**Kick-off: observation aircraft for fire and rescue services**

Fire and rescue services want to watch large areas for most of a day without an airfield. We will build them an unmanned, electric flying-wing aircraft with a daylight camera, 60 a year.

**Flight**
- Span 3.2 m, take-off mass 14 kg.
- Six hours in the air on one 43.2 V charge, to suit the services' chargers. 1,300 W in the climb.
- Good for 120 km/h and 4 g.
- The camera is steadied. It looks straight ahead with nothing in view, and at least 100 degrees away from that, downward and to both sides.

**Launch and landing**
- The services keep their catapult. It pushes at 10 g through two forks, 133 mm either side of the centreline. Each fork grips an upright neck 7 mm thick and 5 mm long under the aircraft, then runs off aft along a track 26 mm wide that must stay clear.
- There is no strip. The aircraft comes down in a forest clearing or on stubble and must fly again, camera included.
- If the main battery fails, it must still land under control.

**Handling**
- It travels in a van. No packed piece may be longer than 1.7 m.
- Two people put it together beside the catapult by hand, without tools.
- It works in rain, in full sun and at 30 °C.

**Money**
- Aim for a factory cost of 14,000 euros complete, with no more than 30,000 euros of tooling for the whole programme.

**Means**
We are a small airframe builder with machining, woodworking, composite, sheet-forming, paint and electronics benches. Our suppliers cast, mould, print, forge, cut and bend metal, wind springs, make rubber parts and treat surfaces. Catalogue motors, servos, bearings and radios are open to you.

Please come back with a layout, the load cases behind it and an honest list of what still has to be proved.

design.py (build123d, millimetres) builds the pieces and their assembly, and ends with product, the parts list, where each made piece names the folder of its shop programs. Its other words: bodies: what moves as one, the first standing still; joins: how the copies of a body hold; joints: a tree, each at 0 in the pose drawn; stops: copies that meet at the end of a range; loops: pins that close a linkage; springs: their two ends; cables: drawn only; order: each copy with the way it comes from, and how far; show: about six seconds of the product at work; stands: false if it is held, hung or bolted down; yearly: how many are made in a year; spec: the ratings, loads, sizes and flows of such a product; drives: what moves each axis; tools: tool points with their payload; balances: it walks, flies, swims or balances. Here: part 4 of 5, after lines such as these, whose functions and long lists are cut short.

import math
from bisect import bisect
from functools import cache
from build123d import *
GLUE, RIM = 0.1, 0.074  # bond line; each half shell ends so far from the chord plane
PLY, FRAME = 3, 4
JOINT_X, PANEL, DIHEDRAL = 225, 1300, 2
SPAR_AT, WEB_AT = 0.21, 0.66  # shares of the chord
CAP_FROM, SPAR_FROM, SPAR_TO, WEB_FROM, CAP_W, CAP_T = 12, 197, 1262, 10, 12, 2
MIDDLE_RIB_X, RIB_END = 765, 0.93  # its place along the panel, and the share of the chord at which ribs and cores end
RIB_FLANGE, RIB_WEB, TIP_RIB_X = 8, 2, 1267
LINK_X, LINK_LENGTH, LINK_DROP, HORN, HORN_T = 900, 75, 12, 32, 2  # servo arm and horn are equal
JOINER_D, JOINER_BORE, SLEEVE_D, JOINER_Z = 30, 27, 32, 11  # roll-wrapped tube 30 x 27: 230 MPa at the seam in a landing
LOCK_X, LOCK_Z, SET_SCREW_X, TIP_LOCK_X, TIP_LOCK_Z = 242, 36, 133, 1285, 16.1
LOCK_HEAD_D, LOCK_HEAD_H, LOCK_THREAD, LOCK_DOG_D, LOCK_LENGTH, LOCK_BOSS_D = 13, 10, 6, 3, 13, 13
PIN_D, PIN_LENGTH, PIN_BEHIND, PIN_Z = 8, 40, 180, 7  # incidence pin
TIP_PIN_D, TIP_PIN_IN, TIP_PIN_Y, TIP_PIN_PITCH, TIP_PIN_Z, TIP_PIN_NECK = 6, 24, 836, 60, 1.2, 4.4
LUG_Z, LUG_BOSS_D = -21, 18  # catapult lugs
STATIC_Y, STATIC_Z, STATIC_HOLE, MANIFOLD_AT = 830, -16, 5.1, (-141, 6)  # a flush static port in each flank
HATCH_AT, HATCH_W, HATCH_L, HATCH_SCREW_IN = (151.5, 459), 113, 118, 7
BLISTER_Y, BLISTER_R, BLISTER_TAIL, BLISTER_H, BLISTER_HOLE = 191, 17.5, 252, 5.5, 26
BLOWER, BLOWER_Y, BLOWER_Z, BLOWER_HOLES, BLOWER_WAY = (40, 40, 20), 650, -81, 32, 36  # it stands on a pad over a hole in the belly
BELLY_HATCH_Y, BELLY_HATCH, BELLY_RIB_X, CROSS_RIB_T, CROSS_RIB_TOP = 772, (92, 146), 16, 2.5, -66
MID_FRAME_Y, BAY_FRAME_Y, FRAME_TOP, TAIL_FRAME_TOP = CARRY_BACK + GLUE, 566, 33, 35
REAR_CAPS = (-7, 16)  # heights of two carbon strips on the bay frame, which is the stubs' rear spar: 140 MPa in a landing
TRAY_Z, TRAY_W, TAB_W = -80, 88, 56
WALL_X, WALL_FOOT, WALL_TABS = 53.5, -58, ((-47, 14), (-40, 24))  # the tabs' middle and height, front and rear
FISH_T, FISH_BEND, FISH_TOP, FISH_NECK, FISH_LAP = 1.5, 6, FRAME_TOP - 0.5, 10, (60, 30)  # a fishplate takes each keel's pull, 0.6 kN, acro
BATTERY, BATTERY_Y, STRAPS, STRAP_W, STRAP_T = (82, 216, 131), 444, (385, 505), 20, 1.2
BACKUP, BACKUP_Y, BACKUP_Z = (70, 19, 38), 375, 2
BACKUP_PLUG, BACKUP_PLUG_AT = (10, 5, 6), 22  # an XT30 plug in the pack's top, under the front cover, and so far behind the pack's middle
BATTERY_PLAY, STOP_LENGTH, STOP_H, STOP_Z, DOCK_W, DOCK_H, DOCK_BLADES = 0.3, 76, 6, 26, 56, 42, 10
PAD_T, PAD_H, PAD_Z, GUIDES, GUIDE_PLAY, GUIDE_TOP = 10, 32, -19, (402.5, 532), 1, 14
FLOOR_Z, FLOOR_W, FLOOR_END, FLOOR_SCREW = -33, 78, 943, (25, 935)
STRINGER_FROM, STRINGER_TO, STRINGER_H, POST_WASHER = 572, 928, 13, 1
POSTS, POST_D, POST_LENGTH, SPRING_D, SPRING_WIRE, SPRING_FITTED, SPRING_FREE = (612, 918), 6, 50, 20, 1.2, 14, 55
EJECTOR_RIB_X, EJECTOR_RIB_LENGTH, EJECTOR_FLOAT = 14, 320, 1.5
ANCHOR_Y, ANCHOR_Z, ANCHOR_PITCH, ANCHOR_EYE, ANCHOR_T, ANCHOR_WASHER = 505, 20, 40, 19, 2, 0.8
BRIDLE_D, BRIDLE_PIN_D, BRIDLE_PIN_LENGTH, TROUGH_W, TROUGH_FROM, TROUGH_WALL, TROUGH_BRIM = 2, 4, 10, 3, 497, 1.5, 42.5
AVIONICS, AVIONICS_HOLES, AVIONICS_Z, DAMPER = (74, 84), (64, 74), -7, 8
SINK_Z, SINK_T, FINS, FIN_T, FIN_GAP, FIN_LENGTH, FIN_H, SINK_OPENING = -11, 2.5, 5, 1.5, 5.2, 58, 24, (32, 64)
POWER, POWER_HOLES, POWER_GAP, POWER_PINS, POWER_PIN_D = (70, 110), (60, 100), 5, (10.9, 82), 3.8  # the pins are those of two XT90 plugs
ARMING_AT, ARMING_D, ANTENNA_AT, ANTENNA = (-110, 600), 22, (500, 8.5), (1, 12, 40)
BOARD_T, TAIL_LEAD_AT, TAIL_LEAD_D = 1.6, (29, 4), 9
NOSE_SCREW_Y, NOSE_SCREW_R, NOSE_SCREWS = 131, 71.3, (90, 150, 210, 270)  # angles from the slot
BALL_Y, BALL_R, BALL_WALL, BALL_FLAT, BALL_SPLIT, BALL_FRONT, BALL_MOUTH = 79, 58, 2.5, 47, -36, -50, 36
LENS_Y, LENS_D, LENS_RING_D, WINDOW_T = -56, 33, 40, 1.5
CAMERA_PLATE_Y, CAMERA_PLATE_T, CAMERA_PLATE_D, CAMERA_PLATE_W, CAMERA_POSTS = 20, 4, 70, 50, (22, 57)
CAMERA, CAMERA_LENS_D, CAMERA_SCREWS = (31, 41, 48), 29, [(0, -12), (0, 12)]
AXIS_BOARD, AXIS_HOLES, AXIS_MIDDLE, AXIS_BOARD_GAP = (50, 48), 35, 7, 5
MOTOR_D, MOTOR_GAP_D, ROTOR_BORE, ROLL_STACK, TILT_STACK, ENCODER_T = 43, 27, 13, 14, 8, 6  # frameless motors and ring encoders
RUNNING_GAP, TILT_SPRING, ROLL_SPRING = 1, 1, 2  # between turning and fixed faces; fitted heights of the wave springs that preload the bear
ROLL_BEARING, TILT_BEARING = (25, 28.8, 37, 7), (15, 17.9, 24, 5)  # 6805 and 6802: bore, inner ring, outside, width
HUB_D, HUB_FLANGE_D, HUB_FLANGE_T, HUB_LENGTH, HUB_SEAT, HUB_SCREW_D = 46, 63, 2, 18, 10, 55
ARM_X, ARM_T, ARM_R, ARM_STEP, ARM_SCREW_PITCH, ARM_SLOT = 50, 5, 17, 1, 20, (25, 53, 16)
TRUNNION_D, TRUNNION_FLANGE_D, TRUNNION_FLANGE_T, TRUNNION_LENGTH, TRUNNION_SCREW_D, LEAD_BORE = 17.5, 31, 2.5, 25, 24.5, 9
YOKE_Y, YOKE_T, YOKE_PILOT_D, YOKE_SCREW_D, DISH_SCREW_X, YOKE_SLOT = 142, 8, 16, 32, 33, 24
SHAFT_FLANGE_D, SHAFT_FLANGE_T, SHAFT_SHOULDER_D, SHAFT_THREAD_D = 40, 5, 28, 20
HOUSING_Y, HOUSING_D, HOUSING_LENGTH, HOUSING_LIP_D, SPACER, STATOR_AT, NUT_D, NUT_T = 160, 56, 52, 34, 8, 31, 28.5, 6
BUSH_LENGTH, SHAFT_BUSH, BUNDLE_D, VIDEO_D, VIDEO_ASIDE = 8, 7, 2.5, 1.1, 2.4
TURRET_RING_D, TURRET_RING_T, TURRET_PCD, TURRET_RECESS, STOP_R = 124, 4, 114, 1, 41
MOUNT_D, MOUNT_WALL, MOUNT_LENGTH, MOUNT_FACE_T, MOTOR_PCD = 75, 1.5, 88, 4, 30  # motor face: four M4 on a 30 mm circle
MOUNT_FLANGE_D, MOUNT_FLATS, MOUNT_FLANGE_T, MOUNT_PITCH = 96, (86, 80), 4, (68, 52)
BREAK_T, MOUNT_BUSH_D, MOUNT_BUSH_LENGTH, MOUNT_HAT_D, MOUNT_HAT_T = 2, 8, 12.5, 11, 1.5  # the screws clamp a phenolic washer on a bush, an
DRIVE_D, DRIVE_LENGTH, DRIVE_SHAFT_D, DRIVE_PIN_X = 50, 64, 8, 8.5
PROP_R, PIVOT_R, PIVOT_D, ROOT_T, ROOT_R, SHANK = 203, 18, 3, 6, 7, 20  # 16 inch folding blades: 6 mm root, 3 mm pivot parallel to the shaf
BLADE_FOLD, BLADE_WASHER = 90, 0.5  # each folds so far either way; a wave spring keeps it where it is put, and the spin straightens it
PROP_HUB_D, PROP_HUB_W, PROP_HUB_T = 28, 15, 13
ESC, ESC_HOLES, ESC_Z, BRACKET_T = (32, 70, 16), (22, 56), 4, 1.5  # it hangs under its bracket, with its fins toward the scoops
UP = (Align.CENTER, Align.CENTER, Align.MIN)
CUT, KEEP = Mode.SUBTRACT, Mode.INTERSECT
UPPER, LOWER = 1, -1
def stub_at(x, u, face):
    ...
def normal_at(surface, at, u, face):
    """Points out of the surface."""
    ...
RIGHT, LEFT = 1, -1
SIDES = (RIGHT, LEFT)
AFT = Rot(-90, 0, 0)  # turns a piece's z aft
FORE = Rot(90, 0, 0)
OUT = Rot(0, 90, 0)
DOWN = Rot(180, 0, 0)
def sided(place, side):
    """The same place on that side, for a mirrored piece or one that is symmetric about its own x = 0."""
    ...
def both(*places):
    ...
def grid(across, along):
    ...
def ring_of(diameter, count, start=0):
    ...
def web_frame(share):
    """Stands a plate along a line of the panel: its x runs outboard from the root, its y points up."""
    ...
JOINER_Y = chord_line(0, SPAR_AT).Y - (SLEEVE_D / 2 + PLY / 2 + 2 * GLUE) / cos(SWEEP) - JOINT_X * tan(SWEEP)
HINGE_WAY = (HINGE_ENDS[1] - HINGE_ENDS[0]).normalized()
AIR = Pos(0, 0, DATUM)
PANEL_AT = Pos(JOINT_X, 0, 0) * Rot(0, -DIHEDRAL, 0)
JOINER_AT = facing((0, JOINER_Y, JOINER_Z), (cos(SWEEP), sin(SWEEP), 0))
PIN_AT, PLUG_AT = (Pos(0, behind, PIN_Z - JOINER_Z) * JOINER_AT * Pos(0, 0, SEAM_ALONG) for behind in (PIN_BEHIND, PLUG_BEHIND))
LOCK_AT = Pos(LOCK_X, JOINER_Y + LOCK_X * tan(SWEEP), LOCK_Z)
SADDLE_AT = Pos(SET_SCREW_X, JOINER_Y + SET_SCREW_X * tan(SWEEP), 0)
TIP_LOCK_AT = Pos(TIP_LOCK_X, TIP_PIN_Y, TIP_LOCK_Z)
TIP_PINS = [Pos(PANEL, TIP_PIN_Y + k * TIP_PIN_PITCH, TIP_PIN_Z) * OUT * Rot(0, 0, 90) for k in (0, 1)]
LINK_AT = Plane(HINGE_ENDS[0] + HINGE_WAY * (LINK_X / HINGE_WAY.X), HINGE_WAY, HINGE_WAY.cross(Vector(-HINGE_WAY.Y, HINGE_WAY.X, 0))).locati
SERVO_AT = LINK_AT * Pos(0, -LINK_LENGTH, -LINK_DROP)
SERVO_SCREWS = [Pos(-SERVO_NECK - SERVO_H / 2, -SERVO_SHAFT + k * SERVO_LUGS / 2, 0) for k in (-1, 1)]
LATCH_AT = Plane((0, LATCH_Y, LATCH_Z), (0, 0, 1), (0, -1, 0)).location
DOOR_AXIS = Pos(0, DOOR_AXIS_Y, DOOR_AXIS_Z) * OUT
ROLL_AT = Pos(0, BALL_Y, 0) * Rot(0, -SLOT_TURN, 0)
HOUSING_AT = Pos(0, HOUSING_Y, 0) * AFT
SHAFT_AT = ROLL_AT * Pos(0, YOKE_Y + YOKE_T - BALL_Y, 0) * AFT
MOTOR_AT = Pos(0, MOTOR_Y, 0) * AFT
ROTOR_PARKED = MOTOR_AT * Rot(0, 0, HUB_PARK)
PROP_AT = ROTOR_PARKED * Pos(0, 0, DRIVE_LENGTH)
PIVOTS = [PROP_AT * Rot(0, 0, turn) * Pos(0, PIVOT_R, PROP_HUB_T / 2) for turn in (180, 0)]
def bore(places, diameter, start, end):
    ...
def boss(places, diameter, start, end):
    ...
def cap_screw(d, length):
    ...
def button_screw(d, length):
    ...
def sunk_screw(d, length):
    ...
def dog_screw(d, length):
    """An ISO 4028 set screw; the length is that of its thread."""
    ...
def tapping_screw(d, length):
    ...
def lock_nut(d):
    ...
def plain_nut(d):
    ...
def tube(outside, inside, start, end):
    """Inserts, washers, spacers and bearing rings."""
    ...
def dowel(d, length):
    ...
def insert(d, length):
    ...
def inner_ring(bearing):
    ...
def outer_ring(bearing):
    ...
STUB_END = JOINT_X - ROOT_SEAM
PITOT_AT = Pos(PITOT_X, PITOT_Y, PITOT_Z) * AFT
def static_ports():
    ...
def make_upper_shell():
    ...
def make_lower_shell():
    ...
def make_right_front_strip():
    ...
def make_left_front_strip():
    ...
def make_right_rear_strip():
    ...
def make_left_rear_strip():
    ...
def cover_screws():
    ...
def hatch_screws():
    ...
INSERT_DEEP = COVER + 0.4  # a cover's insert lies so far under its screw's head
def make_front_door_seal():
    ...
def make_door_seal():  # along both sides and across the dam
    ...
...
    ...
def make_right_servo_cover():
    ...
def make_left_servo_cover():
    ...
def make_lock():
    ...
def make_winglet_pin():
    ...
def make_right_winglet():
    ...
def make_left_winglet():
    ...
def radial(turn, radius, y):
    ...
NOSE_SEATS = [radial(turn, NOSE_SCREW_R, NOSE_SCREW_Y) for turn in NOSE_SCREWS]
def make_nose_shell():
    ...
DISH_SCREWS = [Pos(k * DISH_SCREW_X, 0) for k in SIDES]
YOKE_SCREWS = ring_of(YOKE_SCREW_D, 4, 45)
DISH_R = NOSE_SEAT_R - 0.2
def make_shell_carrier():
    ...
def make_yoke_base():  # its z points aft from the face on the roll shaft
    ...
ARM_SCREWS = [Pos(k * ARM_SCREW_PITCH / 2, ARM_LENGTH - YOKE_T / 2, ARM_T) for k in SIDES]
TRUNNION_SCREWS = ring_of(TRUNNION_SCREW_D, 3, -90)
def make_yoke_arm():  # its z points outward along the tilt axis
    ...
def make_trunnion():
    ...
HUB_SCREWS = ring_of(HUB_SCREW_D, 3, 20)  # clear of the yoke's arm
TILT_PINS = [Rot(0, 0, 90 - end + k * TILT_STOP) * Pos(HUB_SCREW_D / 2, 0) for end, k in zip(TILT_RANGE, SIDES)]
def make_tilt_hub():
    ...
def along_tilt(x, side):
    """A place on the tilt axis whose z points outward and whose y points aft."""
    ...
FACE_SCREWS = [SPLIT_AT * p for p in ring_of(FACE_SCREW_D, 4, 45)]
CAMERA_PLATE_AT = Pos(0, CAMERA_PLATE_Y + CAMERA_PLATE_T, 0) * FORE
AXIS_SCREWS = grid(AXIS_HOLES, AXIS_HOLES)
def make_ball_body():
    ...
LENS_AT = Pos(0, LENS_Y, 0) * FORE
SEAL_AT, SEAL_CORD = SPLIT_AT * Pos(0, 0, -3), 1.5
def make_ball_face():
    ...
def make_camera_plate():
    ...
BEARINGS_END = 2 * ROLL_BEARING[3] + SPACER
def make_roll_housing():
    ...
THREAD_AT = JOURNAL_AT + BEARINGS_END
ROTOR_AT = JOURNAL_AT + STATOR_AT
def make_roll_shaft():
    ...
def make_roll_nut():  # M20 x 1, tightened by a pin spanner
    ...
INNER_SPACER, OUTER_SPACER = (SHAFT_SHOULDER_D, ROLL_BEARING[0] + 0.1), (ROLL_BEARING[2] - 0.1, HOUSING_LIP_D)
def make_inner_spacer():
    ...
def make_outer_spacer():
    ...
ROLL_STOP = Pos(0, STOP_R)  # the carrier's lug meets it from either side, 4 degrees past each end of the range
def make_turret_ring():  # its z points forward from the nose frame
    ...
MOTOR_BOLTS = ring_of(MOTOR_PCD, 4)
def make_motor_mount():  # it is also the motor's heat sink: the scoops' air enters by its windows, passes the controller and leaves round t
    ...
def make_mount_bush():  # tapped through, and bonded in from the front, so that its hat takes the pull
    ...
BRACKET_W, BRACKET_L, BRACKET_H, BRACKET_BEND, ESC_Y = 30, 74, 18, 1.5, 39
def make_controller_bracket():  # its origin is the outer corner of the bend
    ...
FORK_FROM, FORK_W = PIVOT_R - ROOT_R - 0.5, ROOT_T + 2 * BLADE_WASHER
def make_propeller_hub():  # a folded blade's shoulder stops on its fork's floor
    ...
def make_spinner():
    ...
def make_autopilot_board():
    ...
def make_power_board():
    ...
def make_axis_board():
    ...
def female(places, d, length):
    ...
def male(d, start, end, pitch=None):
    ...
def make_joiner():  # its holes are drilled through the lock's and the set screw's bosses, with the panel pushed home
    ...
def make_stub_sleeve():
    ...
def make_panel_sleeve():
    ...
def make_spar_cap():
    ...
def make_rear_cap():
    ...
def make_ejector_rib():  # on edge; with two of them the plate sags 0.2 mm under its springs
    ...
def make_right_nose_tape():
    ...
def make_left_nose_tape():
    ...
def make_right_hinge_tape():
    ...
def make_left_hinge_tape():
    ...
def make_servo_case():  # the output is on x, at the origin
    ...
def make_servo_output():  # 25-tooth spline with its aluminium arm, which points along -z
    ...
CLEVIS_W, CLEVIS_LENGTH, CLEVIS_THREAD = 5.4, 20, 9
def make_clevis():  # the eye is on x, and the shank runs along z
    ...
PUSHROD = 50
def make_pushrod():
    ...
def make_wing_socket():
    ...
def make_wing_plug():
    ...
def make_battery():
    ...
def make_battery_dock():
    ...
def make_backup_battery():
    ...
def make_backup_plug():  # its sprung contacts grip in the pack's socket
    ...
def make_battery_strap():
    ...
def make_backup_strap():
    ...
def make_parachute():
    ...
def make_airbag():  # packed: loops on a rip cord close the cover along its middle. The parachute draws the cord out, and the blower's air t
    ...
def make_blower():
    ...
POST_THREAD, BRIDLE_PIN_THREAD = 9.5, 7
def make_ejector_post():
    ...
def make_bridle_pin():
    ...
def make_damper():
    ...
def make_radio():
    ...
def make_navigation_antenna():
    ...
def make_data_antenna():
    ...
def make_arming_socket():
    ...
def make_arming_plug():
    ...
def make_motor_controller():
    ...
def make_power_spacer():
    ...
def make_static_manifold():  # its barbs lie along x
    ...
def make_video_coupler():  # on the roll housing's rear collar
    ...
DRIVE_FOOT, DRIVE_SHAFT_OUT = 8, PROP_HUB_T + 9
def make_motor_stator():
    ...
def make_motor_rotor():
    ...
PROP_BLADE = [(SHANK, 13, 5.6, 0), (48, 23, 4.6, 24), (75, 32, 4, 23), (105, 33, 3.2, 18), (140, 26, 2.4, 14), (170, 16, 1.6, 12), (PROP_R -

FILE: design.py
def make_propeller_blade():  # the pivot is on z, and the blade runs along y; it pushes when it turns anticlockwise, seen from behind
    with BuildPart() as vane:
        for along, chord, thick, pitch in PROP_BLADE:
            with BuildSketch(Plane((0, along, 0), (1, 0, 0), (0, 1, 0))):
                Ellipse(chord / 2, thick / 2, rotation=-pitch)
        loft()
        with BuildSketch():
            Circle(ROOT_R)
            half = [(ROOT_R, 0), (PIVOT_R - FORK_FROM, ROOT_R), (ROOT_R, SHANK)]
            Polygon(*half, *((-x, y) for x, y in reversed(half)), align=None)
            Circle(PIVOT_D / 2 + 0.05, mode=CUT)
        extrude(amount=ROOT_T / 2, both=True)
    return vane.part


def frameless_stator(stack):
    with BuildPart() as stator:
        add(tube(MOTOR_D, MOTOR_GAP_D + 0.6, 0, stack))
        bore(ring_of((MOTOR_D + MOTOR_GAP_D) / 2, 12), 4, 0, stack)
    return stator.part


def frameless_rotor(stack):
    return tube(MOTOR_GAP_D, ROTOR_BORE + 0.04, 0, stack)


def make_encoder_head():
    with BuildPart() as head:
        add(tube(MOTOR_D, MOTOR_GAP_D + RUNNING_GAP, 0, ENCODER_T))
        bore(ring_of(MOTOR_D - 7, 3), 4, 0, ENCODER_T)
    return head.part


def make_encoder_ring():
    return tube(MOTOR_GAP_D, ROTOR_BORE + 0.04, 0, ENCODER_T)


def make_daylight_camera():  # stands on the camera plate's front face and looks along z
    front = CAMERA_PLATE_Y - LENS_Y - 4
    with BuildPart() as camera:
        Box(*CAMERA, align=UP)
        boss([Pos()], CAMERA_LENS_D, CAMERA[2], front)
        add(Solid.make_cone(CAMERA_LENS_D / 2 - 5, CAMERA_LENS_D / 2 - 1.5, 2, Plane((0, 0, front - 2))), mode=CUT)
        bore([Pos(*at) for at in CAMERA_SCREWS], 2.5, 0, 6)
    return camera.part


def make_daylight_window():
    with BuildPart() as pane:
        Cylinder(LENS_D / 2, WINDOW_T, align=(Align.CENTER, Align.CENTER, Align.MAX))
    return pane.part


def make_lead_plug():
    return dowel(LEAD_BORE + 0.08, BUSH_LENGTH)


def make_lead_bush():
    with BuildPart() as bush:
        add(make_lead_plug())
        bore([Pos()], BUNDLE_D, 0, BUSH_LENGTH)
        bore([Pos(0, -VIDEO_ASIDE)], VIDEO_D, 0, BUSH_LENGTH)
    return bush.part


def make_ball_seal():
    with BuildPart() as seal:
        Torus((69 + SEAL_CORD) / 2, SEAL_CORD / 2)
    return seal.part


# ---------------------------------------------------------------- where the copies go

def air(*places):
    return [AIR * place for place in places]


def wings(*places):
    """On both panels, the right one first."""
    return air(*both(*(PANEL_AT * place for place in places)))


def turret(*places):
    return air(*(ROLL_AT * place for place in places))


def each(places, piece):
    return [place * piece for place in places]


RIGHT_WING, LEFT_WING = wings(Pos())
RIGHT_TIP, LEFT_TIP = wings(Pos(PANEL, 0, 0))
ARM_PIN, HORN_PIN = SERVO_AT * Pos(0, 0, -HORN), LINK_AT * Pos(0, 0, -HORN)
ROD_WAY = (HORN_PIN.position - ARM_PIN.position).normalized()
CLEVISES = [Plane(pin.position, HINGE_WAY, ROD_WAY * way).location for pin, way in ((ARM_PIN, 1), (HORN_PIN, -1))]
PUSHROD_AT = Plane((ARM_PIN.position + HORN_PIN.position + ROD_WAY * PUSHROD) / 2, HINGE_WAY, ROD_WAY).location
TILT_SIDES = [along_tilt(0, side) for side in (LEFT, RIGHT)]  # the motor's side, then the encoder's
HUBS = [side * Pos(0, 0, BALL_FLAT + HUB_FLANGE_T) for side in TILT_SIDES]
ARMS = [side * Pos(0, 0, ARM_X) for side in TILT_SIDES]
TRUNNIONS = [arm * Pos(0, 0, ARM_T) for arm in ARMS]
TILT_SEATS = [hub * Pos(0, 0, HUB_SEAT - HUB_LENGTH) * DOWN for hub in HUBS]
ROLL_BEARINGS = [HOUSING_AT * Pos(0, 0, z) for z in (0, ROLL_BEARING[3] + SPACER)]
AXIS_BOARDS = [HOUSING_AT * Pos(0, 0, HOUSING_LENGTH + AXIS_BOARD_GAP), ROLL_AT * CAMERA_PLATE_AT * Rot(0, 180, 0) * Pos(0, 0, AXIS_BOARD_GAP)]
ROLL_MOTOR_AT = HOUSING_AT * Pos(0, 0, STATOR_AT) * Rot(0, 0, 24)  # its leads lie under the board's motor socket
AVIONICS_AT = [Pos(*HATCH_AT, SINK_Z + SINK_T), sided(Pos(*HATCH_AT, AVIONICS_Z + DAMPER), LEFT)]  # radio, autopilot
RADIO_SCREWS, DAMPERS = ([place * p for p in grid(*AVIONICS_HOLES)] for place in AVIONICS_AT)
BATTERY_AT = Pos(0, BATTERY_Y, TRAY_Z)
BATTERY_GUIDES = [Pos(side * (WALL_X - PLY / 2 - GLUE), y, 0) * Rot(0, 0, 90 - 90 * side) * FORE for side in SIDES for y in GUIDES]
MANIFOLD_PLACE = Pos(MANIFOLD_AT[0], BAY_FRAME_Y + FRAME + GLUE, MANIFOLD_AT[1])
TILT_RING, TILT_FLOAT = (TILT_BEARING[1] - 0.2, TILT_BEARING[0] + 0.1), 0.5  # the encoder's bearing can slide so far each way
LID_SCREWS = [*cover_screws(), *both(*hatch_screws()), *cone_screws(), *belly_hatch_screws()]
BACKUP_X = -WALL_X - PLY / 2 - BACKUP[1] / 2
BACKUP_AT = Pos(BACKUP_X, BACKUP_Y, BACKUP_Z - BACKUP[2] / 2) * Rot(0, 0, 90)
BACKUP_SOCKET = BACKUP_AT * Pos(BACKUP_PLUG_AT, 0, BACKUP[2])
ANCHORS = both(Pos(0, ANCHOR_Y, ANCHOR_Z) * rib_at(WALL_X - PLY / 2 - ANCHOR_T / 2))
ANCHOR_SCREWS = [anchor * p for anchor in ANCHORS for p in ANCHOR_BOLTS]
ESC_AT = BRACKET_AT * Pos(0, ESC_Y, 0)
FOLDS = {"right": BLADE_FOLD, "left": -BLADE_FOLD}


def belly(x, y):
    """On the right stub's underside, its z pointing out."""
    lead, trail = stub_at(x, 0, LOWER).Y, stub_at(x, 1, LOWER).Y
    u = math.sqrt((y - lead) / (trail - lead))
    normal = normal_at(stub_at, x, u, LOWER)
    return Plane(stub_at(x, u, LOWER), Vector(0, 1, 0).cross(normal), normal).location


ANTENNAS = both(Pos(STUB_END - RIB_WEB - GLUE - ANTENNA[0] / 2, *ANTENNA_AT))
ARMING_PLACE = Pos(*ARMING_AT, belly(-ARMING_AT[0], ARMING_AT[1]).position.Z - 2) * Rot(0, 0, 90)  # the plug stands edge on

if __name__ == "__main__":
    servo_case, servo_output, lock, sunk_m3 = make_servo_case(), make_servo_output(), make_lock(), sunk_screw(3, 8)
    assembly = Compound(children=[
        AIR * make_lower_shell(),  # Lower shell-1
        AIR * make_upper_shell(),  # Upper shell-1
        AIR * make_airbag(),  # Airbag-1
        AIR * BLOWER_AT * make_blower(),  # Blower-1
        *each(air(*BLOWER_SCREWS), insert(3, 4)),  # Blower insert
        *each(air(*(p * Pos(0, 0, BLOWER[2]) for p in BLOWER_SCREWS)), cap_screw(3, 25)),  # Blower screw
        *each(air(*(rib_at(side * BELLY_RIB_X) for side in SIDES)), make_belly_rib()),  # Belly rib
        AIR * make_right_front_strip(),  # Right front strip-1
        AIR * make_left_front_strip(),  # Left front strip-1
        AIR * make_right_rear_strip(),  # Right rear strip-1
        AIR * make_left_rear_strip(),  # Left rear strip-1
        AIR * make_blister(),  # Blister-1
        AIR * Pos(0, BLISTER_Y, BLISTER_TOP - 1.5 - GLUE) * make_navigation_antenna(),  # Navigation antenna-1
        AIR * make_nose_frame(),  # Nose frame-1
        AIR * frame_at(MID_FRAME_Y) * make_mid_frame(),  # Mid frame-1
        AIR * frame_at(BAY_FRAME_Y) * make_bay_frame(),  # Bay frame-1
        *each(air(*(Pos(0, BAY_FRAME_Y - GLUE - CAP_T / 2, z) for z in REAR_CAPS)), make_rear_cap()),  # Rear cap
        *each(air(*(keel_at(side) for side in SIDES)), make_keel()),  # Keel
        AIR * make_right_fishplate(),  # Right fishplate-1
        AIR * make_left_fishplate(),  # Left fishplate-1
        AIR * make_tail_frame(),  # Tail frame-1
        AIR * Pos(0, 0, TRAY_Z - PLY) * make_battery_tray(),  # Battery tray-1
        AIR * Pos(0, JOINER_Y, JOINER_Z) * make_carry_through(),  # Carry-through-1
        *each(air(*both(JOINER_AT)), make_stub_sleeve()),  # Stub sleeve
        *each(air(*both(JOINER_AT)), make_joiner()),  # Joiner
        AIR * make_right_saddle(),  # Right saddle-1
        AIR * make_left_saddle(),  # Left saddle-1
        *each(air(*both(SADDLE_AT * Pos(0, 0, SET_SCREW_Z))), insert(4, 6)),  # Saddle insert
        *each(air(*both(SADDLE_AT * Pos(0, 0, SET_SCREW_Z))), dog_screw(4, 8)),  # Joiner set screw
        *each(air(*both(SADDLE_AT * Pos(0, 0, LUG_Z) * DOWN)), insert(5, 8)),  # Lug insert
        *each(air(*both(SADDLE_AT * Pos(0, 0, LUG_Z) * DOWN)), make_launch_lug()),  # Launch lug
        AIR * make_right_stub_rib(),  # Right stub rib-1
        AIR * make_left_stub_rib(),  # Left stub rib-1
        *each(air(*both(PLUG_AT)), make_wing_socket()),  # Wing socket
        AIR * PITOT_AT * make_pitot_tube(),  # Pitot tube-1
        *each(air(*static_ports()), make_static_port()),  # Static port
        AIR * MANIFOLD_PLACE * make_static_manifold(),  # Static manifold-1
        *each(air(*ANTENNAS), make_data_antenna()),  # Data antenna
        AIR * ARMING_PLACE * make_arming_socket(),  # Arming socket-1
        AIR * ARMING_PLACE * make_arming_plug(),  # Arming plug-1
        AIR * make_cover_frame(),  # Cover frame-1
        AIR * make_right_hatch_frame(),  # Right hatch frame-1
        AIR * make_left_hatch_frame(),  # Left hatch frame-1
        AIR * make_door_frame(),  # Door frame-1
        AIR * make_door_seal(),  # Door seal-1
        AIR * make_front_door_seal(),  # Front door seal-1
        AIR * make_front_cover(),  # Front cover-1
        AIR * make_right_hatch(),  # Right hatch-1
        AIR * make_left_hatch(),  # Left hatch-1
        AIR * make_belly_hatch_frame(),  # Belly hatch frame-1
        AIR * make_belly_hatch(),  # Belly hatch-1
        AIR * make_cover_gasket(),  # Cover gasket-1
        AIR * make_right_hatch_gasket(),  # Right hatch gasket-1
        AIR * make_left_hatch_gasket(),  # Left hatch gasket-1
        AIR * make_belly_gasket(),  # Belly gasket-1
        AIR * make_tail_cone(),  # Tail cone-1
        *each(air(*(p * Pos(0, 0, -INSERT_DEEP) for p in LID_SCREWS)), insert(3, 4)),  # Cover insert
        *each(air(*LID_SCREWS), sunk_m3),  # Cover screw
        AIR * make_right_avionics_tray(),  # Right avionics tray-1
        AIR * make_left_avionics_tray(),  # Left avionics tray-1

        *each(air(*(p * Pos(0, 0, -SINK_T) for p in RADIO_SCREWS), *(p * Pos(0, 0, -DAMPER) for p in DAMPERS)), insert(3, 4)),  # Tray insert
        *each(air(*(p * Pos(0, 0, -DAMPER) for p in DAMPERS)), make_damper()),  # Damper
        AIR * Pos(*HATCH_AT, SINK_Z) * make_heat_sink(),  # Heat sink-1
        AIR * AVIONICS_AT[0] * make_radio(),  # Radio-1
        *each(air(*(p * Pos(0, 0, BOARD_T) for p in RADIO_SCREWS)), button_screw(3, 8)),  # Radio screw
        AIR * AVIONICS_AT[1] * make_autopilot_board(),  # Autopilot board-1
        *each(air(*(p * Pos(0, 0, BOARD_T) for p in DAMPERS)), button_screw(3, 6)),  # Avionics screw
        AIR * BATTERY_AT * make_battery(),  # Battery-1
        *each(air(*(Pos(0, y, TRAY_Z + (BATTERY[2] - PLY) / 2) for y in STRAPS)), make_battery_strap()),  # Battery strap
        AIR * Pos(0, BATTERY_END, TRAY_Z) * make_battery_dock(),  # Battery dock-1
        AIR * Pos(0, BATTERY_END + BATTERY_GAP / 2, STOP_Z) * make_battery_stop(),  # Battery stop-1
        AIR * Pos(0, MID_FRAME_Y + FRAME + GLUE, PAD_Z) * AFT * make_battery_pad(),  # Battery pad-1
        *each(air(*BATTERY_GUIDES), make_battery_guide()),  # Battery guide
        *each(air(*(rib_at(side * WALL_X) for side in SIDES)), make_bay_wall()),  # Bay wall
        AIR * BACKUP_AT * make_backup_battery(),  # Backup battery-1
        AIR * BACKUP_SOCKET * make_backup_plug(),  # Backup plug-1
        AIR * Pos(BACKUP_X + PLY / 2, BACKUP_Y, BACKUP_Z) * make_backup_strap(),  # Backup strap-1
        AIR * Pos(0, 0, FLOOR_Z - PLY) * make_bay_floor(),  # Bay floor-1
        *each(air(*(Pos(0, STRINGER_FROM, FLOOR_Z + GLUE) * rib_at(side * (FLOOR_W - PLY) / 2) for side in SIDES)), make_floor_stringer()),  # Floor stringer
        *each(air(*(p * Pos(0, 0, -PLY) for p in FLOOR_SCREWS)), insert(3, 4)),  # Floor insert
        *each(air(*FLOOR_SCREWS), button_screw(3, 8)),  # Floor screw
        AIR * POWER_AT * make_power_board(),  # Power board-1
        *each(air(*(POWER_AT * p for p in grid(*POWER_HOLES))), make_power_spacer()),  # Power spacer
        *each(air(*(POWER_AT * p * Pos(0, 0, -POWER_GAP - PLY) * DOWN for p in grid(*POWER_HOLES))), button_screw(3, 16)),  # Power screw
        *each(air(*(POWER_AT * p * Pos(0, 0, BOARD_T) for p in grid(*POWER_HOLES))), lock_nut(3)),  # Power nut
        *each(air(*(Pos(0, y, FLOOR_Z) for y in POSTS)), tube(10, 5.3, 0, POST_WASHER)),  # Post washer
        *each(air(*(Pos(0, y, FLOOR_Z + POST_WASHER) for y in POSTS)), make_ejector_post()),  # Ejector post
        *each(air(*(Pos(0, y, FLOOR_Z - PLY) * DOWN for y in POSTS)), plain_nut(5)),  # Post nut
        *each(air(*(Pos(0, y, FLOOR_Z) for y in POSTS)), make_ejector_spring()),  # Ejector spring
        AIR * Pos(0, 0, EJECTOR_Z) * make_ejector_plate(),  # Ejector plate-1
        *each(air(*(Pos(side * EJECTOR_RIB_X, sum(POSTS) / 2, EJECTOR_Z - GLUE) for side in SIDES)), make_ejector_rib()),  # Ejector rib
        AIR * make_parachute(),  # Parachute-1
        *each(air(*ANCHORS), make_bridle_anchor()),  # Bridle anchor
        *each(air(*BRIDLE_INSERTS), insert(3, 4)),  # Bridle insert
        *each(air(*(pin * Pos(0, 0, BRIDLE_PIN_LENGTH) * DOWN for pin in BRIDLE_PINS)), make_bridle_pin()),  # Bridle pin
        AIR * REAR_ANCHOR * make_rear_anchor(),  # Rear anchor-1
        *each(air(*(p * Pos(0, 0, ANCHOR_T) for p in REAR_ANCHOR_SEATS)), button_screw(4, 8)),  # Rear anchor screw
        *each(air(*(p * Pos(0, 0, -ANCHOR_T / 2) * DOWN for p in ANCHOR_SCREWS)), button_screw(4, 16)),  # Anchor screw
        *each(air(*(p * Pos(0, 0, ANCHOR_T / 2 + PLY + GLUE + FISH_T) for p in ANCHOR_SCREWS)), tube(9, 4.3, 0, ANCHOR_WASHER)),  # Anchor washer
        *each(air(*(p * Pos(0, 0, ANCHOR_T / 2 + PLY + GLUE + FISH_T + ANCHOR_WASHER) for p in ANCHOR_SCREWS)), lock_nut(4)),  # Anchor nut
        AIR * make_latch_mount(),  # Latch mount-1
        AIR * LATCH_AT * servo_case,  # Latch servo-1
        AIR * LATCH_AT * servo_output,  # Latch arm-1
        *each(air(*(LATCH_AT * p * Pos(0, 0, -1) * DOWN for p in SERVO_SCREWS)), tapping_screw(2.2, 6.5)),  # Latch screw
        AIR * Rot(-DOOR_LEAN, 0, 0) * make_parachute_door(),  # Parachute door-1
        AIR * DOOR_AXIS * Pos(0, 0, -18) * dowel(3, 36),  # Door pin-1
        *each(air(*REAR_ANCHOR_SEATS), insert(4, 6)),  # Tail insert
        *each(air(*MOUNT_SEATS), make_mount_bush()),  # Mount bush
        *each(air(*MOUNT_SEATS), tube(12, 4.3, 0, BREAK_T)),  # Heat break
        *each(air(*(MOUNT_AT * p * Pos(0, 0, MOUNT_FLANGE_T) for p in MOUNT_BOLTS)), cap_screw(4, 16)),  # Mount screw
        AIR * BRACKET_AT * make_controller_bracket(),  # Controller bracket-1
        *each(air(*(p * Pos(0, 0, BRACKET_T) for p in BRACKET_SEATS)), button_screw(3, 6)),  # Bracket screw
        *each(air(*BRACKET_SEATS), insert(3, 4)),  # Bracket insert
        AIR * ESC_AT * make_motor_controller(),  # Motor controller-1
        *each(air(*(ESC_AT * p * Pos(0, 0, -BRACKET_T) * DOWN for p in grid(*ESC_HOLES))), button_screw(3, 6)),  # Controller screw
        AIR * MOUNT_AT * make_motor_mount(),  # Motor mount-1
        AIR * MOTOR_AT * make_motor_stator(),  # Motor stator-1
        AIR * ROTOR_PARKED * make_motor_rotor(),  # Motor rotor-1
        *each(air(*(MOTOR_AT * p * Pos(0, 0, -MOUNT_FACE_T) * DOWN for p in MOTOR_BOLTS)), cap_screw(4, 10)),  # Motor screw
        AIR * PROP_AT * make_propeller_hub(),  # Propeller hub-1
        AIR * PROP_AT * Pos(0, 0, PROP_HUB_T) * make_spinner(),  # Spinner-1
        *each(air(*(pivot * Rot(0, 0, fold) for pivot, fold in zip(PIVOTS, FOLDS.values()))), make_propeller_blade()),  # Propeller blade
        *each(air(*(pivot * Pos(0, 0, ROOT_T / 2) for pivot in PIVOTS)), tube(7, 3.2, 0, BLADE_WASHER)),  # Blade washer
        *each(air(*(pivot * Pos(0, 0, -FORK_W / 2) for pivot in PIVOTS)), tube(7, 3.2, 0, BLADE_WASHER)),  # Blade spring
        *each(air(*(pivot * Pos(0, 0, -PROP_HUB_T / 2) * DOWN for pivot in PIVOTS)), cap_screw(3, 20)),  # Pivot screw
        *each(air(*(pivot * Pos(0, 0, PROP_HUB_T / 2) for pivot in PIVOTS)), lock_nut(3)),  # Pivot nut
        *each(air(*(NOSE_FRAME_AT * p for p in TURRET_BOLTS)), insert(4, 6)),  # Turret insert
        AIR * NOSE_FRAME_AT * make_turret_ring(),  # Turret ring-1
        *each(air(*(NOSE_FRAME_AT * p * Pos(0, 0, TURRET_RING_T) for p in TURRET_BOLTS)), button_screw(4, 10)),  # Turret screw
        *each(air(NOSE_FRAME_AT * ROLL_STOP) + turret(*(HUBS[1] * p * Pos(0, 0, -4) for p in TILT_PINS)), dowel(3, 8)),  # Stop pin
        AIR * HOUSING_AT * make_roll_housing(),  # Roll housing-1
        *each(air(*(NOSE_FRAME_AT * p * Pos(0, 0, TURRET_RING_T) for p in AXIS_SCREWS)), sunk_screw(3, 10)),  # Housing screw
        *each(air(*ROLL_BEARINGS), outer_ring(ROLL_BEARING)),  # Roll bearing outer ring
        *each(air(*ROLL_BEARINGS), inner_ring(ROLL_BEARING)),  # Roll bearing inner ring
        AIR * HOUSING_AT * Pos(0, 0, ROLL_BEARING[3]) * make_outer_spacer(),  # Outer spacer-1
        AIR * ROLL_BEARINGS[1] * tube(*OUTER_SPACER, -ROLL_SPRING, 0),  # Roll spring-1
        AIR * HOUSING_AT * make_video_coupler(),  # Video coupler-1
        AIR * HOUSING_AT * Pos(0, 0, ROLL_BEARING[3]) * make_inner_spacer(),  # Inner spacer-1
        AIR * SHAFT_AT * make_roll_shaft(),  # Roll shaft-1
        AIR * HOUSING_AT * Pos(0, 0, BEARINGS_END) * make_roll_nut(),  # Roll nut-1
        AIR * ROLL_MOTOR_AT * frameless_stator(ROLL_STACK),  # Roll stator-1
        AIR * ROLL_MOTOR_AT * frameless_rotor(ROLL_STACK),  # Roll rotor-1
        *each(air(ROLL_MOTOR_AT * Pos(0, 0, ROLL_STACK), ROLL_AT * TILT_SEATS[1]), make_encoder_head()),  # Encoder head
        *each(air(ROLL_MOTOR_AT * Pos(0, 0, ROLL_STACK), ROLL_AT * TILT_SEATS[1]), make_encoder_ring()),  # Encoder ring
        *each(air(*AXIS_BOARDS), make_axis_board()),  # Axis board
        *each(air(*(card * p for card in AXIS_BOARDS for p in AXIS_SCREWS)), tube(5, 3.2, -AXIS_BOARD_GAP, 0)),  # Axis spacer
        *each(air(*(AXIS_BOARDS[0] * p * Pos(0, 0, BOARD_T) for p in AXIS_SCREWS)), button_screw(3, 12)),  # Roll board screw
        *each(air(*(AXIS_BOARDS[1] * p * Pos(0, 0, BOARD_T) for p in AXIS_SCREWS)), button_screw(3, 10)),  # Tilt board screw
        AIR * ROLL_AT * make_shell_carrier(),  # Shell carrier-1
        *each(air(*(SHAFT_AT * p * DOWN for p in DISH_SCREWS)), insert(3, 4)),  # Carrier insert
        *each(turret(*(radial(turn, DISH_R - 0.3, NOSE_SCREW_Y) for turn in NOSE_SCREWS)), insert(3, 4)),  # Nose insert
        AIR * SHAFT_AT * make_yoke_base(),  # Yoke base-1
        *each(air(*(SHAFT_AT * p * Pos(0, 0, 3 - YOKE_T) * DOWN for p in YOKE_SCREWS + DISH_SCREWS)), cap_screw(3, 10)),  # Yoke screw
        *each(turret(*ARMS), make_yoke_arm()),  # Yoke arm
        *each(turret(*(arm * p for arm in ARMS for p in ARM_SCREWS)), sunk_screw(3, 10)),  # Arm screw
        *each(turret(*TRUNNIONS), make_trunnion()),  # Trunnion
        *each(turret(*(t * p * Pos(0, 0, TRUNNION_FLANGE_T) for t in TRUNNIONS for p in TRUNNION_SCREWS)), button_screw(2.5, 6)),  # Trunnion screw
        *each(air(SHAFT_AT * Pos(0, 0, SHAFT_BUSH)) + turret(TRUNNIONS[0] * DOWN * Rot(0, 0, 90)), make_lead_bush()),  # Lead bush
        AIR * ROLL_AT * TRUNNIONS[1] * DOWN * make_lead_plug(),  # Lead plug-1
        *each(turret(*HUBS), make_tilt_hub()),  # Tilt hub
        AIR * ROLL_AT * HUBS[0] * tube(*TILT_RING, 0, TILT_SPRING),  # Tilt shim-1
        AIR * ROLL_AT * HUBS[1] * tube(*TILT_RING, 0, TILT_SPRING),  # Tilt spring-1
        AIR * ROLL_AT * HUBS[1] * tube(*TILT_RING, HUB_SEAT - HUB_LENGTH, -TILT_BEARING[3] - TILT_FLOAT),  # Tilt spacer-1
        *each(turret(*(hub * p for hub in HUBS for p in HUB_SCREWS)), sunk_screw(2.5, 6)),  # Hub screw
        *each(turret(*(hub * p * Pos(0, 0, -HUB_FLANGE_T) for hub in HUBS for p in HUB_SCREWS), *FACE_SCREWS), insert(2.5, 4)),  # Ball insert
        *each(turret(*(hub * DOWN for hub in HUBS)), outer_ring(TILT_BEARING)),  # Tilt bearing outer ring
        *each(turret(*(hub * DOWN for hub in HUBS)), inner_ring(TILT_BEARING)),  # Tilt bearing inner ring
        AIR * ROLL_AT * TILT_SEATS[0] * frameless_stator(TILT_STACK),  # Tilt stator-1
        AIR * ROLL_AT * TILT_SEATS[0] * frameless_rotor(TILT_STACK),  # Tilt rotor-1
        AIR * ROLL_AT * make_ball_body(),  # Ball body-1
        AIR * ROLL_AT * make_ball_face(),  # Ball face-1
        AIR * ROLL_AT * SEAL_AT * make_ball_seal(),  # Ball seal-1
        *each(turret(*(p * Pos(0, 0, 2) for p in FACE_SCREWS)), cap_screw(2.5, 6)),  # Face screw
        AIR * ROLL_AT * LENS_AT * make_daylight_window(),  # Daylight window-1
        AIR * ROLL_AT * CAMERA_PLATE_AT * make_camera_plate(),  # Camera plate-1
        *each(turret(*(CAMERA_PLATE_AT * p for p in grid(*CAMERA_POSTS))), insert(3, 4)),  # Post insert
        *each(turret(*(CAMERA_PLATE_AT * p * Pos(0, 0, CAMERA_PLATE_T) for p in grid(*CAMERA_POSTS))), cap_screw(3, 8)),  # Plate screw
        AIR * ROLL_AT * CAMERA_PLATE_AT * Pos(0, 0, CAMERA_PLATE_T) * make_daylight_camera(),  # Daylight camera-1
        *each(turret(*(CAMERA_PLATE_AT * Pos(*at) * DOWN for at in CAMERA_SCREWS)), button_screw(2.5, 8)),  # Camera screw
        AIR * ROLL_AT * make_nose_shell(),  # Nose shell-1
        *each(turret(*NOSE_SEATS), sunk_screw(3, 12)),  # Nose screw
        RIGHT_WING * make_right_lower_skin(),  # Right lower skin-1
        LEFT_WING * make_left_lower_skin(),  # Left lower skin-1
        RIGHT_WING * make_right_upper_skin(),  # Right upper skin-1
        LEFT_WING * make_left_upper_skin(),  # Left upper skin-1
        *each(wings(cap_at(LOWER), cap_at(UPPER)), make_spar_cap()),  # Spar cap
        *each([RIGHT_WING * web_frame(SPAR_AT), LEFT_WING * sided(web_frame(SPAR_AT), LEFT) * Rot(0, 180, 0)], make_spar_web()),  # Spar web
        *each([RIGHT_WING * web_frame(WEB_AT), LEFT_WING * sided(web_frame(WEB_AT), LEFT) * Rot(0, 180, 0)], make_rear_web()),  # Rear web
        *each([RIGHT_WING * rib_at(MIDDLE_RIB_X), LEFT_WING * rib_at(-MIDDLE_RIB_X)], make_middle_rib()),  # Middle rib
        RIGHT_WING * make_right_nose_core(),  # Right nose core-1
        LEFT_WING * make_left_nose_core(),  # Left nose core-1
        RIGHT_WING * make_right_main_core(),  # Right main core-1
        LEFT_WING * make_left_main_core(),  # Left main core-1
        RIGHT_WING * make_right_trailing_core(),  # Right trailing core-1
        LEFT_WING * make_left_trailing_core(),  # Left trailing core-1
        RIGHT_WING * make_right_nose_tape(),  # Right nose tape-1
        LEFT_WING * make_left_nose_tape(),  # Left nose tape-1
        RIGHT_WING * make_right_root_rib(),  # Right root rib-1
        LEFT_WING * make_left_root_rib(),  # Left root rib-1
        RIGHT_WING * make_right_tip_rib(),  # Right tip rib-1
        LEFT_WING * make_left_tip_rib(),  # Left tip rib-1
        *each(air(*both(JOINER_AT)), make_panel_sleeve()),  # Panel sleeve
        *each(air(*both(PIN_AT * Pos(0, 0, -PIN_LENGTH / 2))), dowel(PIN_D, PIN_LENGTH)),  # Incidence pin
        *each(air(*both(PLUG_AT)), make_wing_plug()),  # Wing plug
        *each(air(*both(LOCK_AT)) + wings(TIP_LOCK_AT), insert(4, 6)),  # Lock insert
        *each(air(*both(LOCK_AT)) + wings(Pos(TIP_LOCK_X, TIP_PIN_Y, TIP_PIN_Z + TIP_PIN_NECK / 2 + LOCK_LENGTH)), lock),  # Lock
        RIGHT_WING * make_right_servo_frame(),  # Right servo frame-1
        LEFT_WING * make_left_servo_frame(),  # Left servo frame-1
        *each([wings(SERVO_AT)[0], wings(SERVO_AT)[1] * Rot(0, 180, 0)], servo_case),  # Elevon servo
        *each([wings(SERVO_AT)[0], wings(SERVO_AT)[1] * Rot(0, 0, 180)], servo_output),  # Servo arm
        *each(wings(*(SERVO_AT * p * Pos(0, 0, -1) * DOWN for p in SERVO_SCREWS)), tapping_screw(2.2, 6.5)),  # Servo screw
        RIGHT_WING * make_right_servo_cover(),  # Right servo cover-1
        LEFT_WING * make_left_servo_cover(),  # Left servo cover-1
        *each(wings(*servo_cover_screws()), tapping_screw(2.2, 6.5)),  # Servo cover screw
        RIGHT_WING * make_right_hinge_tape(),  # Right hinge tape-1
        LEFT_WING * make_left_hinge_tape(),  # Left hinge tape-1
        RIGHT_WING * make_right_elevon_top(),  # Right elevon top-1
        LEFT_WING * make_left_elevon_top(),  # Left elevon top-1
        RIGHT_WING * make_right_elevon_bottom(),  # Right elevon bottom-1
        LEFT_WING * make_left_elevon_bottom(),  # Left elevon bottom-1
        *each([RIGHT_WING * ELEVON_WEB_AT, LEFT_WING * sided(ELEVON_WEB_AT, LEFT) * Rot(0, 180, 0)], make_elevon_web()),  # Elevon web
        *each([RIGHT_WING * rib_at(ELEVON_RIBS[0]), LEFT_WING * rib_at(-ELEVON_RIBS[0])], make_inner_elevon_rib()),  # Inner elevon rib
        *each([RIGHT_WING * rib_at(ELEVON_RIBS[1]), LEFT_WING * rib_at(-ELEVON_RIBS[1])], make_outer_elevon_rib()),  # Outer elevon rib
        *each([wing * sided(LINK_AT, side) * rib_at(0) for wing, side in zip(wings(Pos()), SIDES)], make_horn()),  # Horn
        *each(wings(*CLEVISES), make_clevis()),  # Clevis
        *each(wings(PUSHROD_AT), make_pushrod()),  # Pushrod
        *each(wings(*(clevis * Pos(0, 0, CLEVIS_LENGTH) for clevis in CLEVISES)), plain_nut(2.5)),  # Jam nut
        *each(wings(*(clevis * OUT * Pos(0, 0, CLEVIS_W / 2) for clevis in CLEVISES)), cap_screw(2.5, 10)),  # Clevis screw
        *each(wings(*(clevis * OUT * Pos(0, 0, -CLEVIS_W / 2) * DOWN for clevis in CLEVISES)), lock_nut(2.5)),  # Clevis nut
        RIGHT_TIP * make_right_winglet(),  # Right winglet-1
        LEFT_TIP * make_left_winglet(),  # Left winglet-1
        *each(wings(*TIP_PINS), make_winglet_pin()),  # Winglet pin
    ])


# ---------------------------------------------------------------- the product

GREY, BLACK, ANODISED, STEEL = "#7d7e80 paint", "black plastic", "black anodised aluminium", "stainless steel"
ALUMINIUM, STAINLESS = "aluminium 6061-T6", "stainless steel 303"


def made(material, finish, *names, **more):
    """Pieces of one material; a name that starts with * stands for a right and a left one."""
    names = [full for name in names for full in ([f"Right {name[1:]}", f"Left {name[1:]}"] if name[0] == "*" else [name])]
    return {name: {"folder": name.lower().replace(" ", "_").replace("-", "_"), "material": material, "finish": finish, **more} for name in names}


def standard(size, *names, **more):
    return {name: {"bought": size, **more} for name in names}


def unit(what, finish, grams, **more):
    return {"bought": what, "finish": finish, "grams": grams, **more}


SERVO = f"digital wing servo 35 x 15 x 30, 7.4 V, 1.2 N m, metal gears 250:1, ball-raced, with {HORN} mm arm"
OUTRUNNER = "brushless outrunner motor 50 x 64, 12S, 190 rpm/V, 1300 W, 35 A, with Hall and index sensors"
ROLL_MOTOR, TILT_MOTOR = "frameless brushless motor 43 x 14, 12 V 1 A, 0.2 N m", "frameless brushless motor 43 x 8, 12 V 0.8 A, 0.1 N m"
ENCODER = "magnetic absolute ring encoder 43 x 13, 14 bit, 3.3 V"

pieces = {
    **made("PC", GREY, "Upper shell", "Lower shell", "*upper skin", "*lower skin", "*elevon top", "*elevon bottom"),

    **made("PA12", GREY, "Front cover", "*hatch", "Parachute door", "Blister", "Belly hatch", "*servo cover"),
    **made("PA12", GREY, "Nose shell", "Tail cone", inside="black paint"),
    **made("PA12", BLACK, "Cover frame", "*hatch frame", "Door frame", "Nose frame", "Tail frame", "*saddle", "*stub rib", "*root rib", "*tip rib", "*servo frame",
           "*avionics tray", "Battery stop", "Latch mount", "Ejector plate", "Shell carrier", "Ball body", "Ball face", "Belly hatch frame"),
    **made("foam", "white foam", "*nose core", "*main core", "*trailing core"), **made("foam", "#6b6c6e foam", "Battery pad"), **made("foam", GREY, "*winglet"),
    **made("plywood", "plywood", "Mid frame", "Bay frame", "Bay wall", "Battery tray", "Bay floor", "Floor stringer", "Spar web", "Rear web",
           "Keel", "Belly rib", "Battery guide", "Middle rib", "Elevon web", "Inner elevon rib", "Outer elevon rib"),
    **made(ALUMINIUM, ANODISED, "Turret ring", "Roll housing", "Yoke base", "Yoke arm", "Trunnion", "Tilt hub", "Camera plate", "Motor mount", "Spinner", "Horn", "Pitot tube",
           "Static port", "Heat sink"),
    **made(ALUMINIUM, "aluminium", "Inner spacer", "Outer spacer"),
    **made(ALUMINIUM, "aluminium", "Mount bush", threads=female([Pos()], 4, MOUNT_BUSH_LENGTH + MOUNT_HAT_T)),
    **made(ALUMINIUM, ANODISED, "Roll shaft", threads=[male(SHAFT_THREAD_D, THREAD_AT + 1.5, ROTOR_AT, 1)]),
    **made(STAINLESS, STEEL, "Roll nut", threads=[{"male": False, "d": SHAFT_THREAD_D, "pitch": 1, "from": [0, 0, 0], "to": [0, 0, NUT_T]}]),
    **made("aluminium 7075-T6", ANODISED, "Carry-through", "Propeller hub", "Winglet pin", "*fishplate"),
    **made("aluminium 5052-H32", "aluminium", "Controller bracket"),
    **made(STAINLESS, STEEL, "Lock", "Launch lug"),
    **made("stainless steel 304", STEEL, "Bridle anchor", "Rear anchor", "Ejector spring"),
    **made("FR4", "green", "Autopilot board", "Power board", "Axis board"),
    "Joiner": unit("roll-wrapped carbon tube 30 x 27 x 430, ground, cut and drilled to order", BLACK, 90, material="carbon fibre"),
    "Stub sleeve": unit("roll-wrapped carbon tube 32 x 30 x 222, cut and drilled to order", BLACK, 32, material="carbon fibre"),
    "Panel sleeve": unit("roll-wrapped carbon tube 32 x 30 x 200, cut and drilled to order", BLACK, 29, material="carbon fibre"),
    "Spar cap": unit("pultruded carbon strip 12 x 2", BLACK, 49, material="carbon fibre"),
    "Rear cap": unit("pultruded carbon strip 12 x 2", BLACK, 16, material="carbon fibre"),
    **{name: unit("self-adhesive silicone sponge strip 2.8 x 3.5, extra soft, 4 kPa at 30%", "black foam", grams, material="foam") for name, grams in (("Door seal", 1.6), ("Front door seal", 0.3))},
    "Heat break": unit("glass phenolic insulating washer 12 x 4.3 x 2", "#7a4a2a plastic", 0.3, material="bakelite"),
    "Bridle pin": unit("shoulder screw ISO 7379 4 x 10 M3", STEEL, 2.2, threads=[male(3, 0, -BRIDLE_PIN_THREAD)]),
    **{f"{side} hinge tape": unit("aramid hinge tape 16 mm", "#c9b458 plastic", 3, material="fabric", flexible=True) for side in ("Right", "Left")},
    "Ejector rib": unit("pultruded carbon strip 12 x 2", BLACK, 12, material="carbon fibre"),
    **{f"{side} nose tape": unit("glass cloth tape 50 mm, trimmed and laid wet in epoxy", "#d8d2c0 plastic", 24, material="fabric", flexible=True) for side in ("Right", "Left")},
    **{f"{side} {end} strip": unit("glass cloth tape 20 mm, laid wet in epoxy", "#d8d2c0 plastic", 3, material="fabric", flexible=True) for side in ("Right", "Left") for end in ("front", "rear")},
    **{name: unit("foaming polyurethane sealant, cured in its groove as a gasket", "black rubber", grams, material="rubber")
       for name, grams in (("Cover gasket", 3), ("Right hatch gasket", 1.2), ("Left hatch gasket", 1.2), ("Belly gasket", 1.2))},
    "Static manifold": unit("four-way manifold for 2 mm hose", "white plastic", 1),
    "Video coupler": unit("coaxial coupler, MMCX, 75 ohm", BLACK, 2),
    "Blade spring": unit("wave spring 7 x 3.2, free 1.2 mm, 15 N at 0.5 mm", STEEL, 0.1),
    "Roll spring": unit("wave spring 37 x 34, free 5 mm, 60 N at 2 mm", STEEL, 1),
    "Tilt spring": unit("wave spring 17.7 x 15, free 2.5 mm, 20 N at 1 mm", STEEL, 0.2), "Tilt shim": unit("shim ring 15 x 17.7 x 1", STEEL, 0.5),
    "Tilt spacer": unit("spacer ring 15 x 17.7 x 2.5", STEEL, 1.3),
    "Elevon servo": unit(SERVO, BLACK, 36), "Servo arm": unit(SERVO, "aluminium", 4),
    "Latch servo": unit(SERVO, BLACK, 36), "Latch arm": unit(SERVO, "aluminium", 4),
    "Clevis": unit("steel clevis M2.5", STEEL, 2, threads=female([Pos(0, 0, CLEVIS_LENGTH)], 2.5, CLEVIS_THREAD)),
    "Wing socket": unit("keyed blind-mate socket with floating contacts, 4 ways, 5 A", BLACK, 4), "Wing plug": unit("keyed blind-mate plug, 4 ways, 5 A", BLACK, 4),
    "Battery": unit("lithium-ion battery pack of 12 pouch cells, 43.2 V 35 Ah, 60 A, with protection, thermistor, sprung slide contacts and lifting loop", "#2a4d8f plastic", 4900),
    "Battery dock": unit("keyed slide connector 60 A, 2 blades", BLACK, 30),
    "Backup battery": unit("lithium iron phosphate battery pack 2S1P 18650, 6.4 V 1.5 Ah, 7.5 A, with protection, balancer, thermistor and XT30 socket", "#2a4d8f plastic", 90),
    "Backup plug": unit("keyed XT30 plug, 15 A", "yellow plastic", 1.5),
    "Battery strap": unit("hook-and-loop webbing strap 20 x 500", "black fabric", 10, material="fabric", flexible=True),
    "Backup strap": unit("hook-and-loop webbing strap 20 x 160", "black fabric", 3, material="fabric", flexible=True),
    "Parachute": unit("ripstop parachute 7.5 m2 with pilot chute, packed in a waterproof bag", "orange fabric", 450, material="fabric"),
    "Airbag": unit("landing airbag of coated ripstop, 30 l, with non-return flap and 12 kPa vents, packed in an aramid cover whose flaps are closed by loops on a rip cord, with a nylon guide for it", "#7d7e80 fabric", 110, material="fabric"),
    "Blower": unit("brushless axial blower 40 x 40 x 20, 7.4 V 0.6 A, 6 l/s, with a delayed switch for a servo signal", BLACK, 28),
    "Ejector post": unit("shoulder screw ISO 7379 6 x 50 M5", STEEL, 15, threads=[male(5, 0, -POST_THREAD)]),
    "Damper": unit("vibration damper 8 x 8, M3 male and female", "black rubber", 2, threads=[male(3, 0, -4), *female([Pos(0, 0, DAMPER)], 3, 5.5)]),
    "Radio": unit("data radio with video encoder, wide input from 5 V, 12 V 12 W", "aluminium", 130),
    "Navigation antenna": unit("satellite navigation receiver with patch antenna and compass, 24 x 9, 5 V 0.3 W", "#d8d2c0 plastic", 14),
    "Data antenna": unit("flat dipole antenna 2.4 GHz, 50 ohm, 40 x 12", BLACK, 2),
    "Arming socket": unit("panel arming socket 60 A, with a second pole of 10 A", "yellow plastic", 12),
    "Arming plug": unit("keyed anti-spark arming plug 60 A, with a second pole of 10 A", "red plastic", 8),
    "Motor controller": unit("brushless motor controller 12S 60 A with brake, rotor parking and heat sink", "aluminium", 75, threads=female([p * DOWN for p in grid(*ESC_HOLES)], 3, 6)),
    "Motor stator": unit(OUTRUNNER, "copper", 230, threads=female([p * DOWN for p in MOTOR_BOLTS], 4, DRIVE_FOOT - 0.5)),
    "Motor rotor": unit(OUTRUNNER, ANODISED, 170, threads=[male(DRIVE_SHAFT_D, DRIVE_LENGTH + PROP_HUB_T - 2, DRIVE_LENGTH + DRIVE_SHAFT_OUT)]),
    "Propeller blade": unit("folding pusher propeller blade 16 x 10, 6 mm root, pivot parallel to the shaft", GREY, 18, material="carbon fibre"),
    "Roll stator": unit(ROLL_MOTOR, "copper", 72), "Roll rotor": unit(ROLL_MOTOR, "steel", 38),
    "Tilt stator": unit(TILT_MOTOR, "copper", 42), "Tilt rotor": unit(TILT_MOTOR, "steel", 22),
    "Encoder head": unit(ENCODER, "green plastic", 8), "Encoder ring": unit(ENCODER, "steel", 9),
    "Daylight camera": unit("block camera with 10x zoom, electronic image stabilisation and serial control, 12 V 3 W", BLACK, 110, threads=female([Pos(*at) * DOWN for at in CAMERA_SCREWS], 2.5, 6)),
    "Daylight window": unit("coated glass window 33 x 1.5", "clear", 3, material="glass"),
    "Axis spacer": unit("aluminium spacer 5 x 3.2 x 5", "aluminium", 0.2),
    "Power spacer": unit("aluminium hexagon spacer M3 x 5, tapped through", "aluminium", 0.3, threads=female([Pos()], 3, POWER_GAP)),
    "Lead bush": unit("slit silicone cable bush 9 x 8, two ways", "black rubber", 0.5, material="rubber"),
    "Lead plug": unit("silicone blanking plug 9 x 8", "black rubber", 0.6, material="rubber"),
    # The bearings are the kind with two rubber seals and C3 clearance
    **standard("BEARING 6805", "Roll bearing outer ring", "Roll bearing inner ring"),
    **standard("BEARING 6802", "Tilt bearing outer ring", "Tilt bearing inner ring"),
    **standard("ORING 69x1.5", "Ball seal"),
    **standard(f"ROD M2.5x{PUSHROD}", "Pushrod"), **standard("ISO4032 M2.5", "Jam nut"),
    **standard("ISO2338 8x40", "Incidence pin"), **standard("ISO2338 3x36", "Door pin"), **standard("ISO2338 3x8", "Stop pin"),
    **standard("INSERT M2.5x4", "Ball insert"),
    **standard("INSERT M3x4", "Cover insert", "Tray insert", "Floor insert", "Carrier insert", "Nose insert", "Post insert", "Bracket insert", "Bridle insert", "Blower insert"),
    **standard("INSERT M4x6", "Saddle insert", "Turret insert", "Lock insert", "Tail insert"), **standard("INSERT M5x8", "Lug insert"),
    # Every screw and plain nut in a metal thread has thread locker, and those that are undone in the field a nylon patch
    **standard("ISO10642 M3x8", "Cover screw", finish="blackened steel"), **standard("ISO10642 M3x12", "Nose screw", finish="blackened steel"),
    **standard("ISO10642 M3x10", "Housing screw", "Arm screw"), **standard("ISO10642 M2.5x6", "Hub screw"),
    **standard("ISO7380 M2.5x6", "Trunnion screw"), **standard("ISO7380 M2.5x8", "Camera screw"),
    **standard("ISO7380 M3x6", "Avionics screw", "Controller screw", "Bracket screw"), **standard("ISO7380 M3x8", "Floor screw", "Radio screw"),
    **standard("ISO7380 M3x10", "Tilt board screw"), **standard("ISO7380 M3x12", "Roll board screw"), **standard("ISO7380 M3x16", "Power screw"),
    **standard("ISO7380 M4x8", "Rear anchor screw"), **standard("ISO7380 M4x10", "Turret screw"), **standard("ISO4762 M4x16", "Mount screw"), **standard("ISO7380 M4x16", "Anchor screw"),
    **standard("ISO4762 M2.5x6", "Face screw", finish="blackened steel"), **standard("ISO4762 M2.5x10", "Clevis screw"),
    **standard("ISO4762 M3x8", "Plate screw"), **standard("ISO4762 M3x10", "Yoke screw"), **standard("ISO4762 M3x20", "Pivot screw"),
    **standard("NYLON M3", "Blade washer"), **standard("ISO4762 M3x25", "Blower screw"), **standard("ISO4762 M4x10", "Motor screw"),
    "Joiner set screw": unit("dog-point set screw ISO 4028 M4 x 10", "blackened steel", 0.7, threads=[male(4, 0, -8)]),
    **standard("TAPPING 2.2x6.5", "Latch screw", "Servo screw", "Servo cover screw"),
    **standard("ISO10511 M2.5", "Clevis nut"), **standard("ISO10511 M3", "Power nut", "Pivot nut"),
    **standard("ISO10511 M4", "Anchor nut"), **standard("ISO7089 M4", "Anchor washer"), **standard("ISO4032 M5", "Post nut"), **standard("ISO7089 M5", "Post washer"),
}


def copies(name, last, first=1):
    return [f"{name}-{k}" for k in range(first, last + 1)]


def point(place, *at):
    return tuple((AIR * place * Pos(*at)).position)


def way(place, *direction):
    return tuple((place * Pos(*(direction or (0, 0, 1)))).position - place.position)


def put(names, source=None, travel=40, **more):
    names = [names] if isinstance(names, str) else names
    step = {"put": [name if name[0] == "@" or name[-1].isdigit() else f"{name}-1" for name in names], **more}
    return step if source is None else {**step, "from": way(source) if isinstance(source, Location) else source, "travel": travel}


def one_by_one(names, places, travel=20):
    """Each along its own axis."""
    return [put(name, place, travel) for name, place in zip(names, places)]


def group(name, *steps_):
    return {"group": name, "steps": list(steps_)}


def joined(how, base, *others):
    return [[other if other[-1].isdigit() else f"{other}-1", base if base[-1].isdigit() else f"{base}-1", how] for other in others]


ABOVE, BELOW, AHEAD, BEHIND = (0, 0, 1), (0, 0, -1), (0, -1, 0), (0, 1, 0)
HANDS = [(1, "Right", RIGHT), (2, "Left", LEFT)]
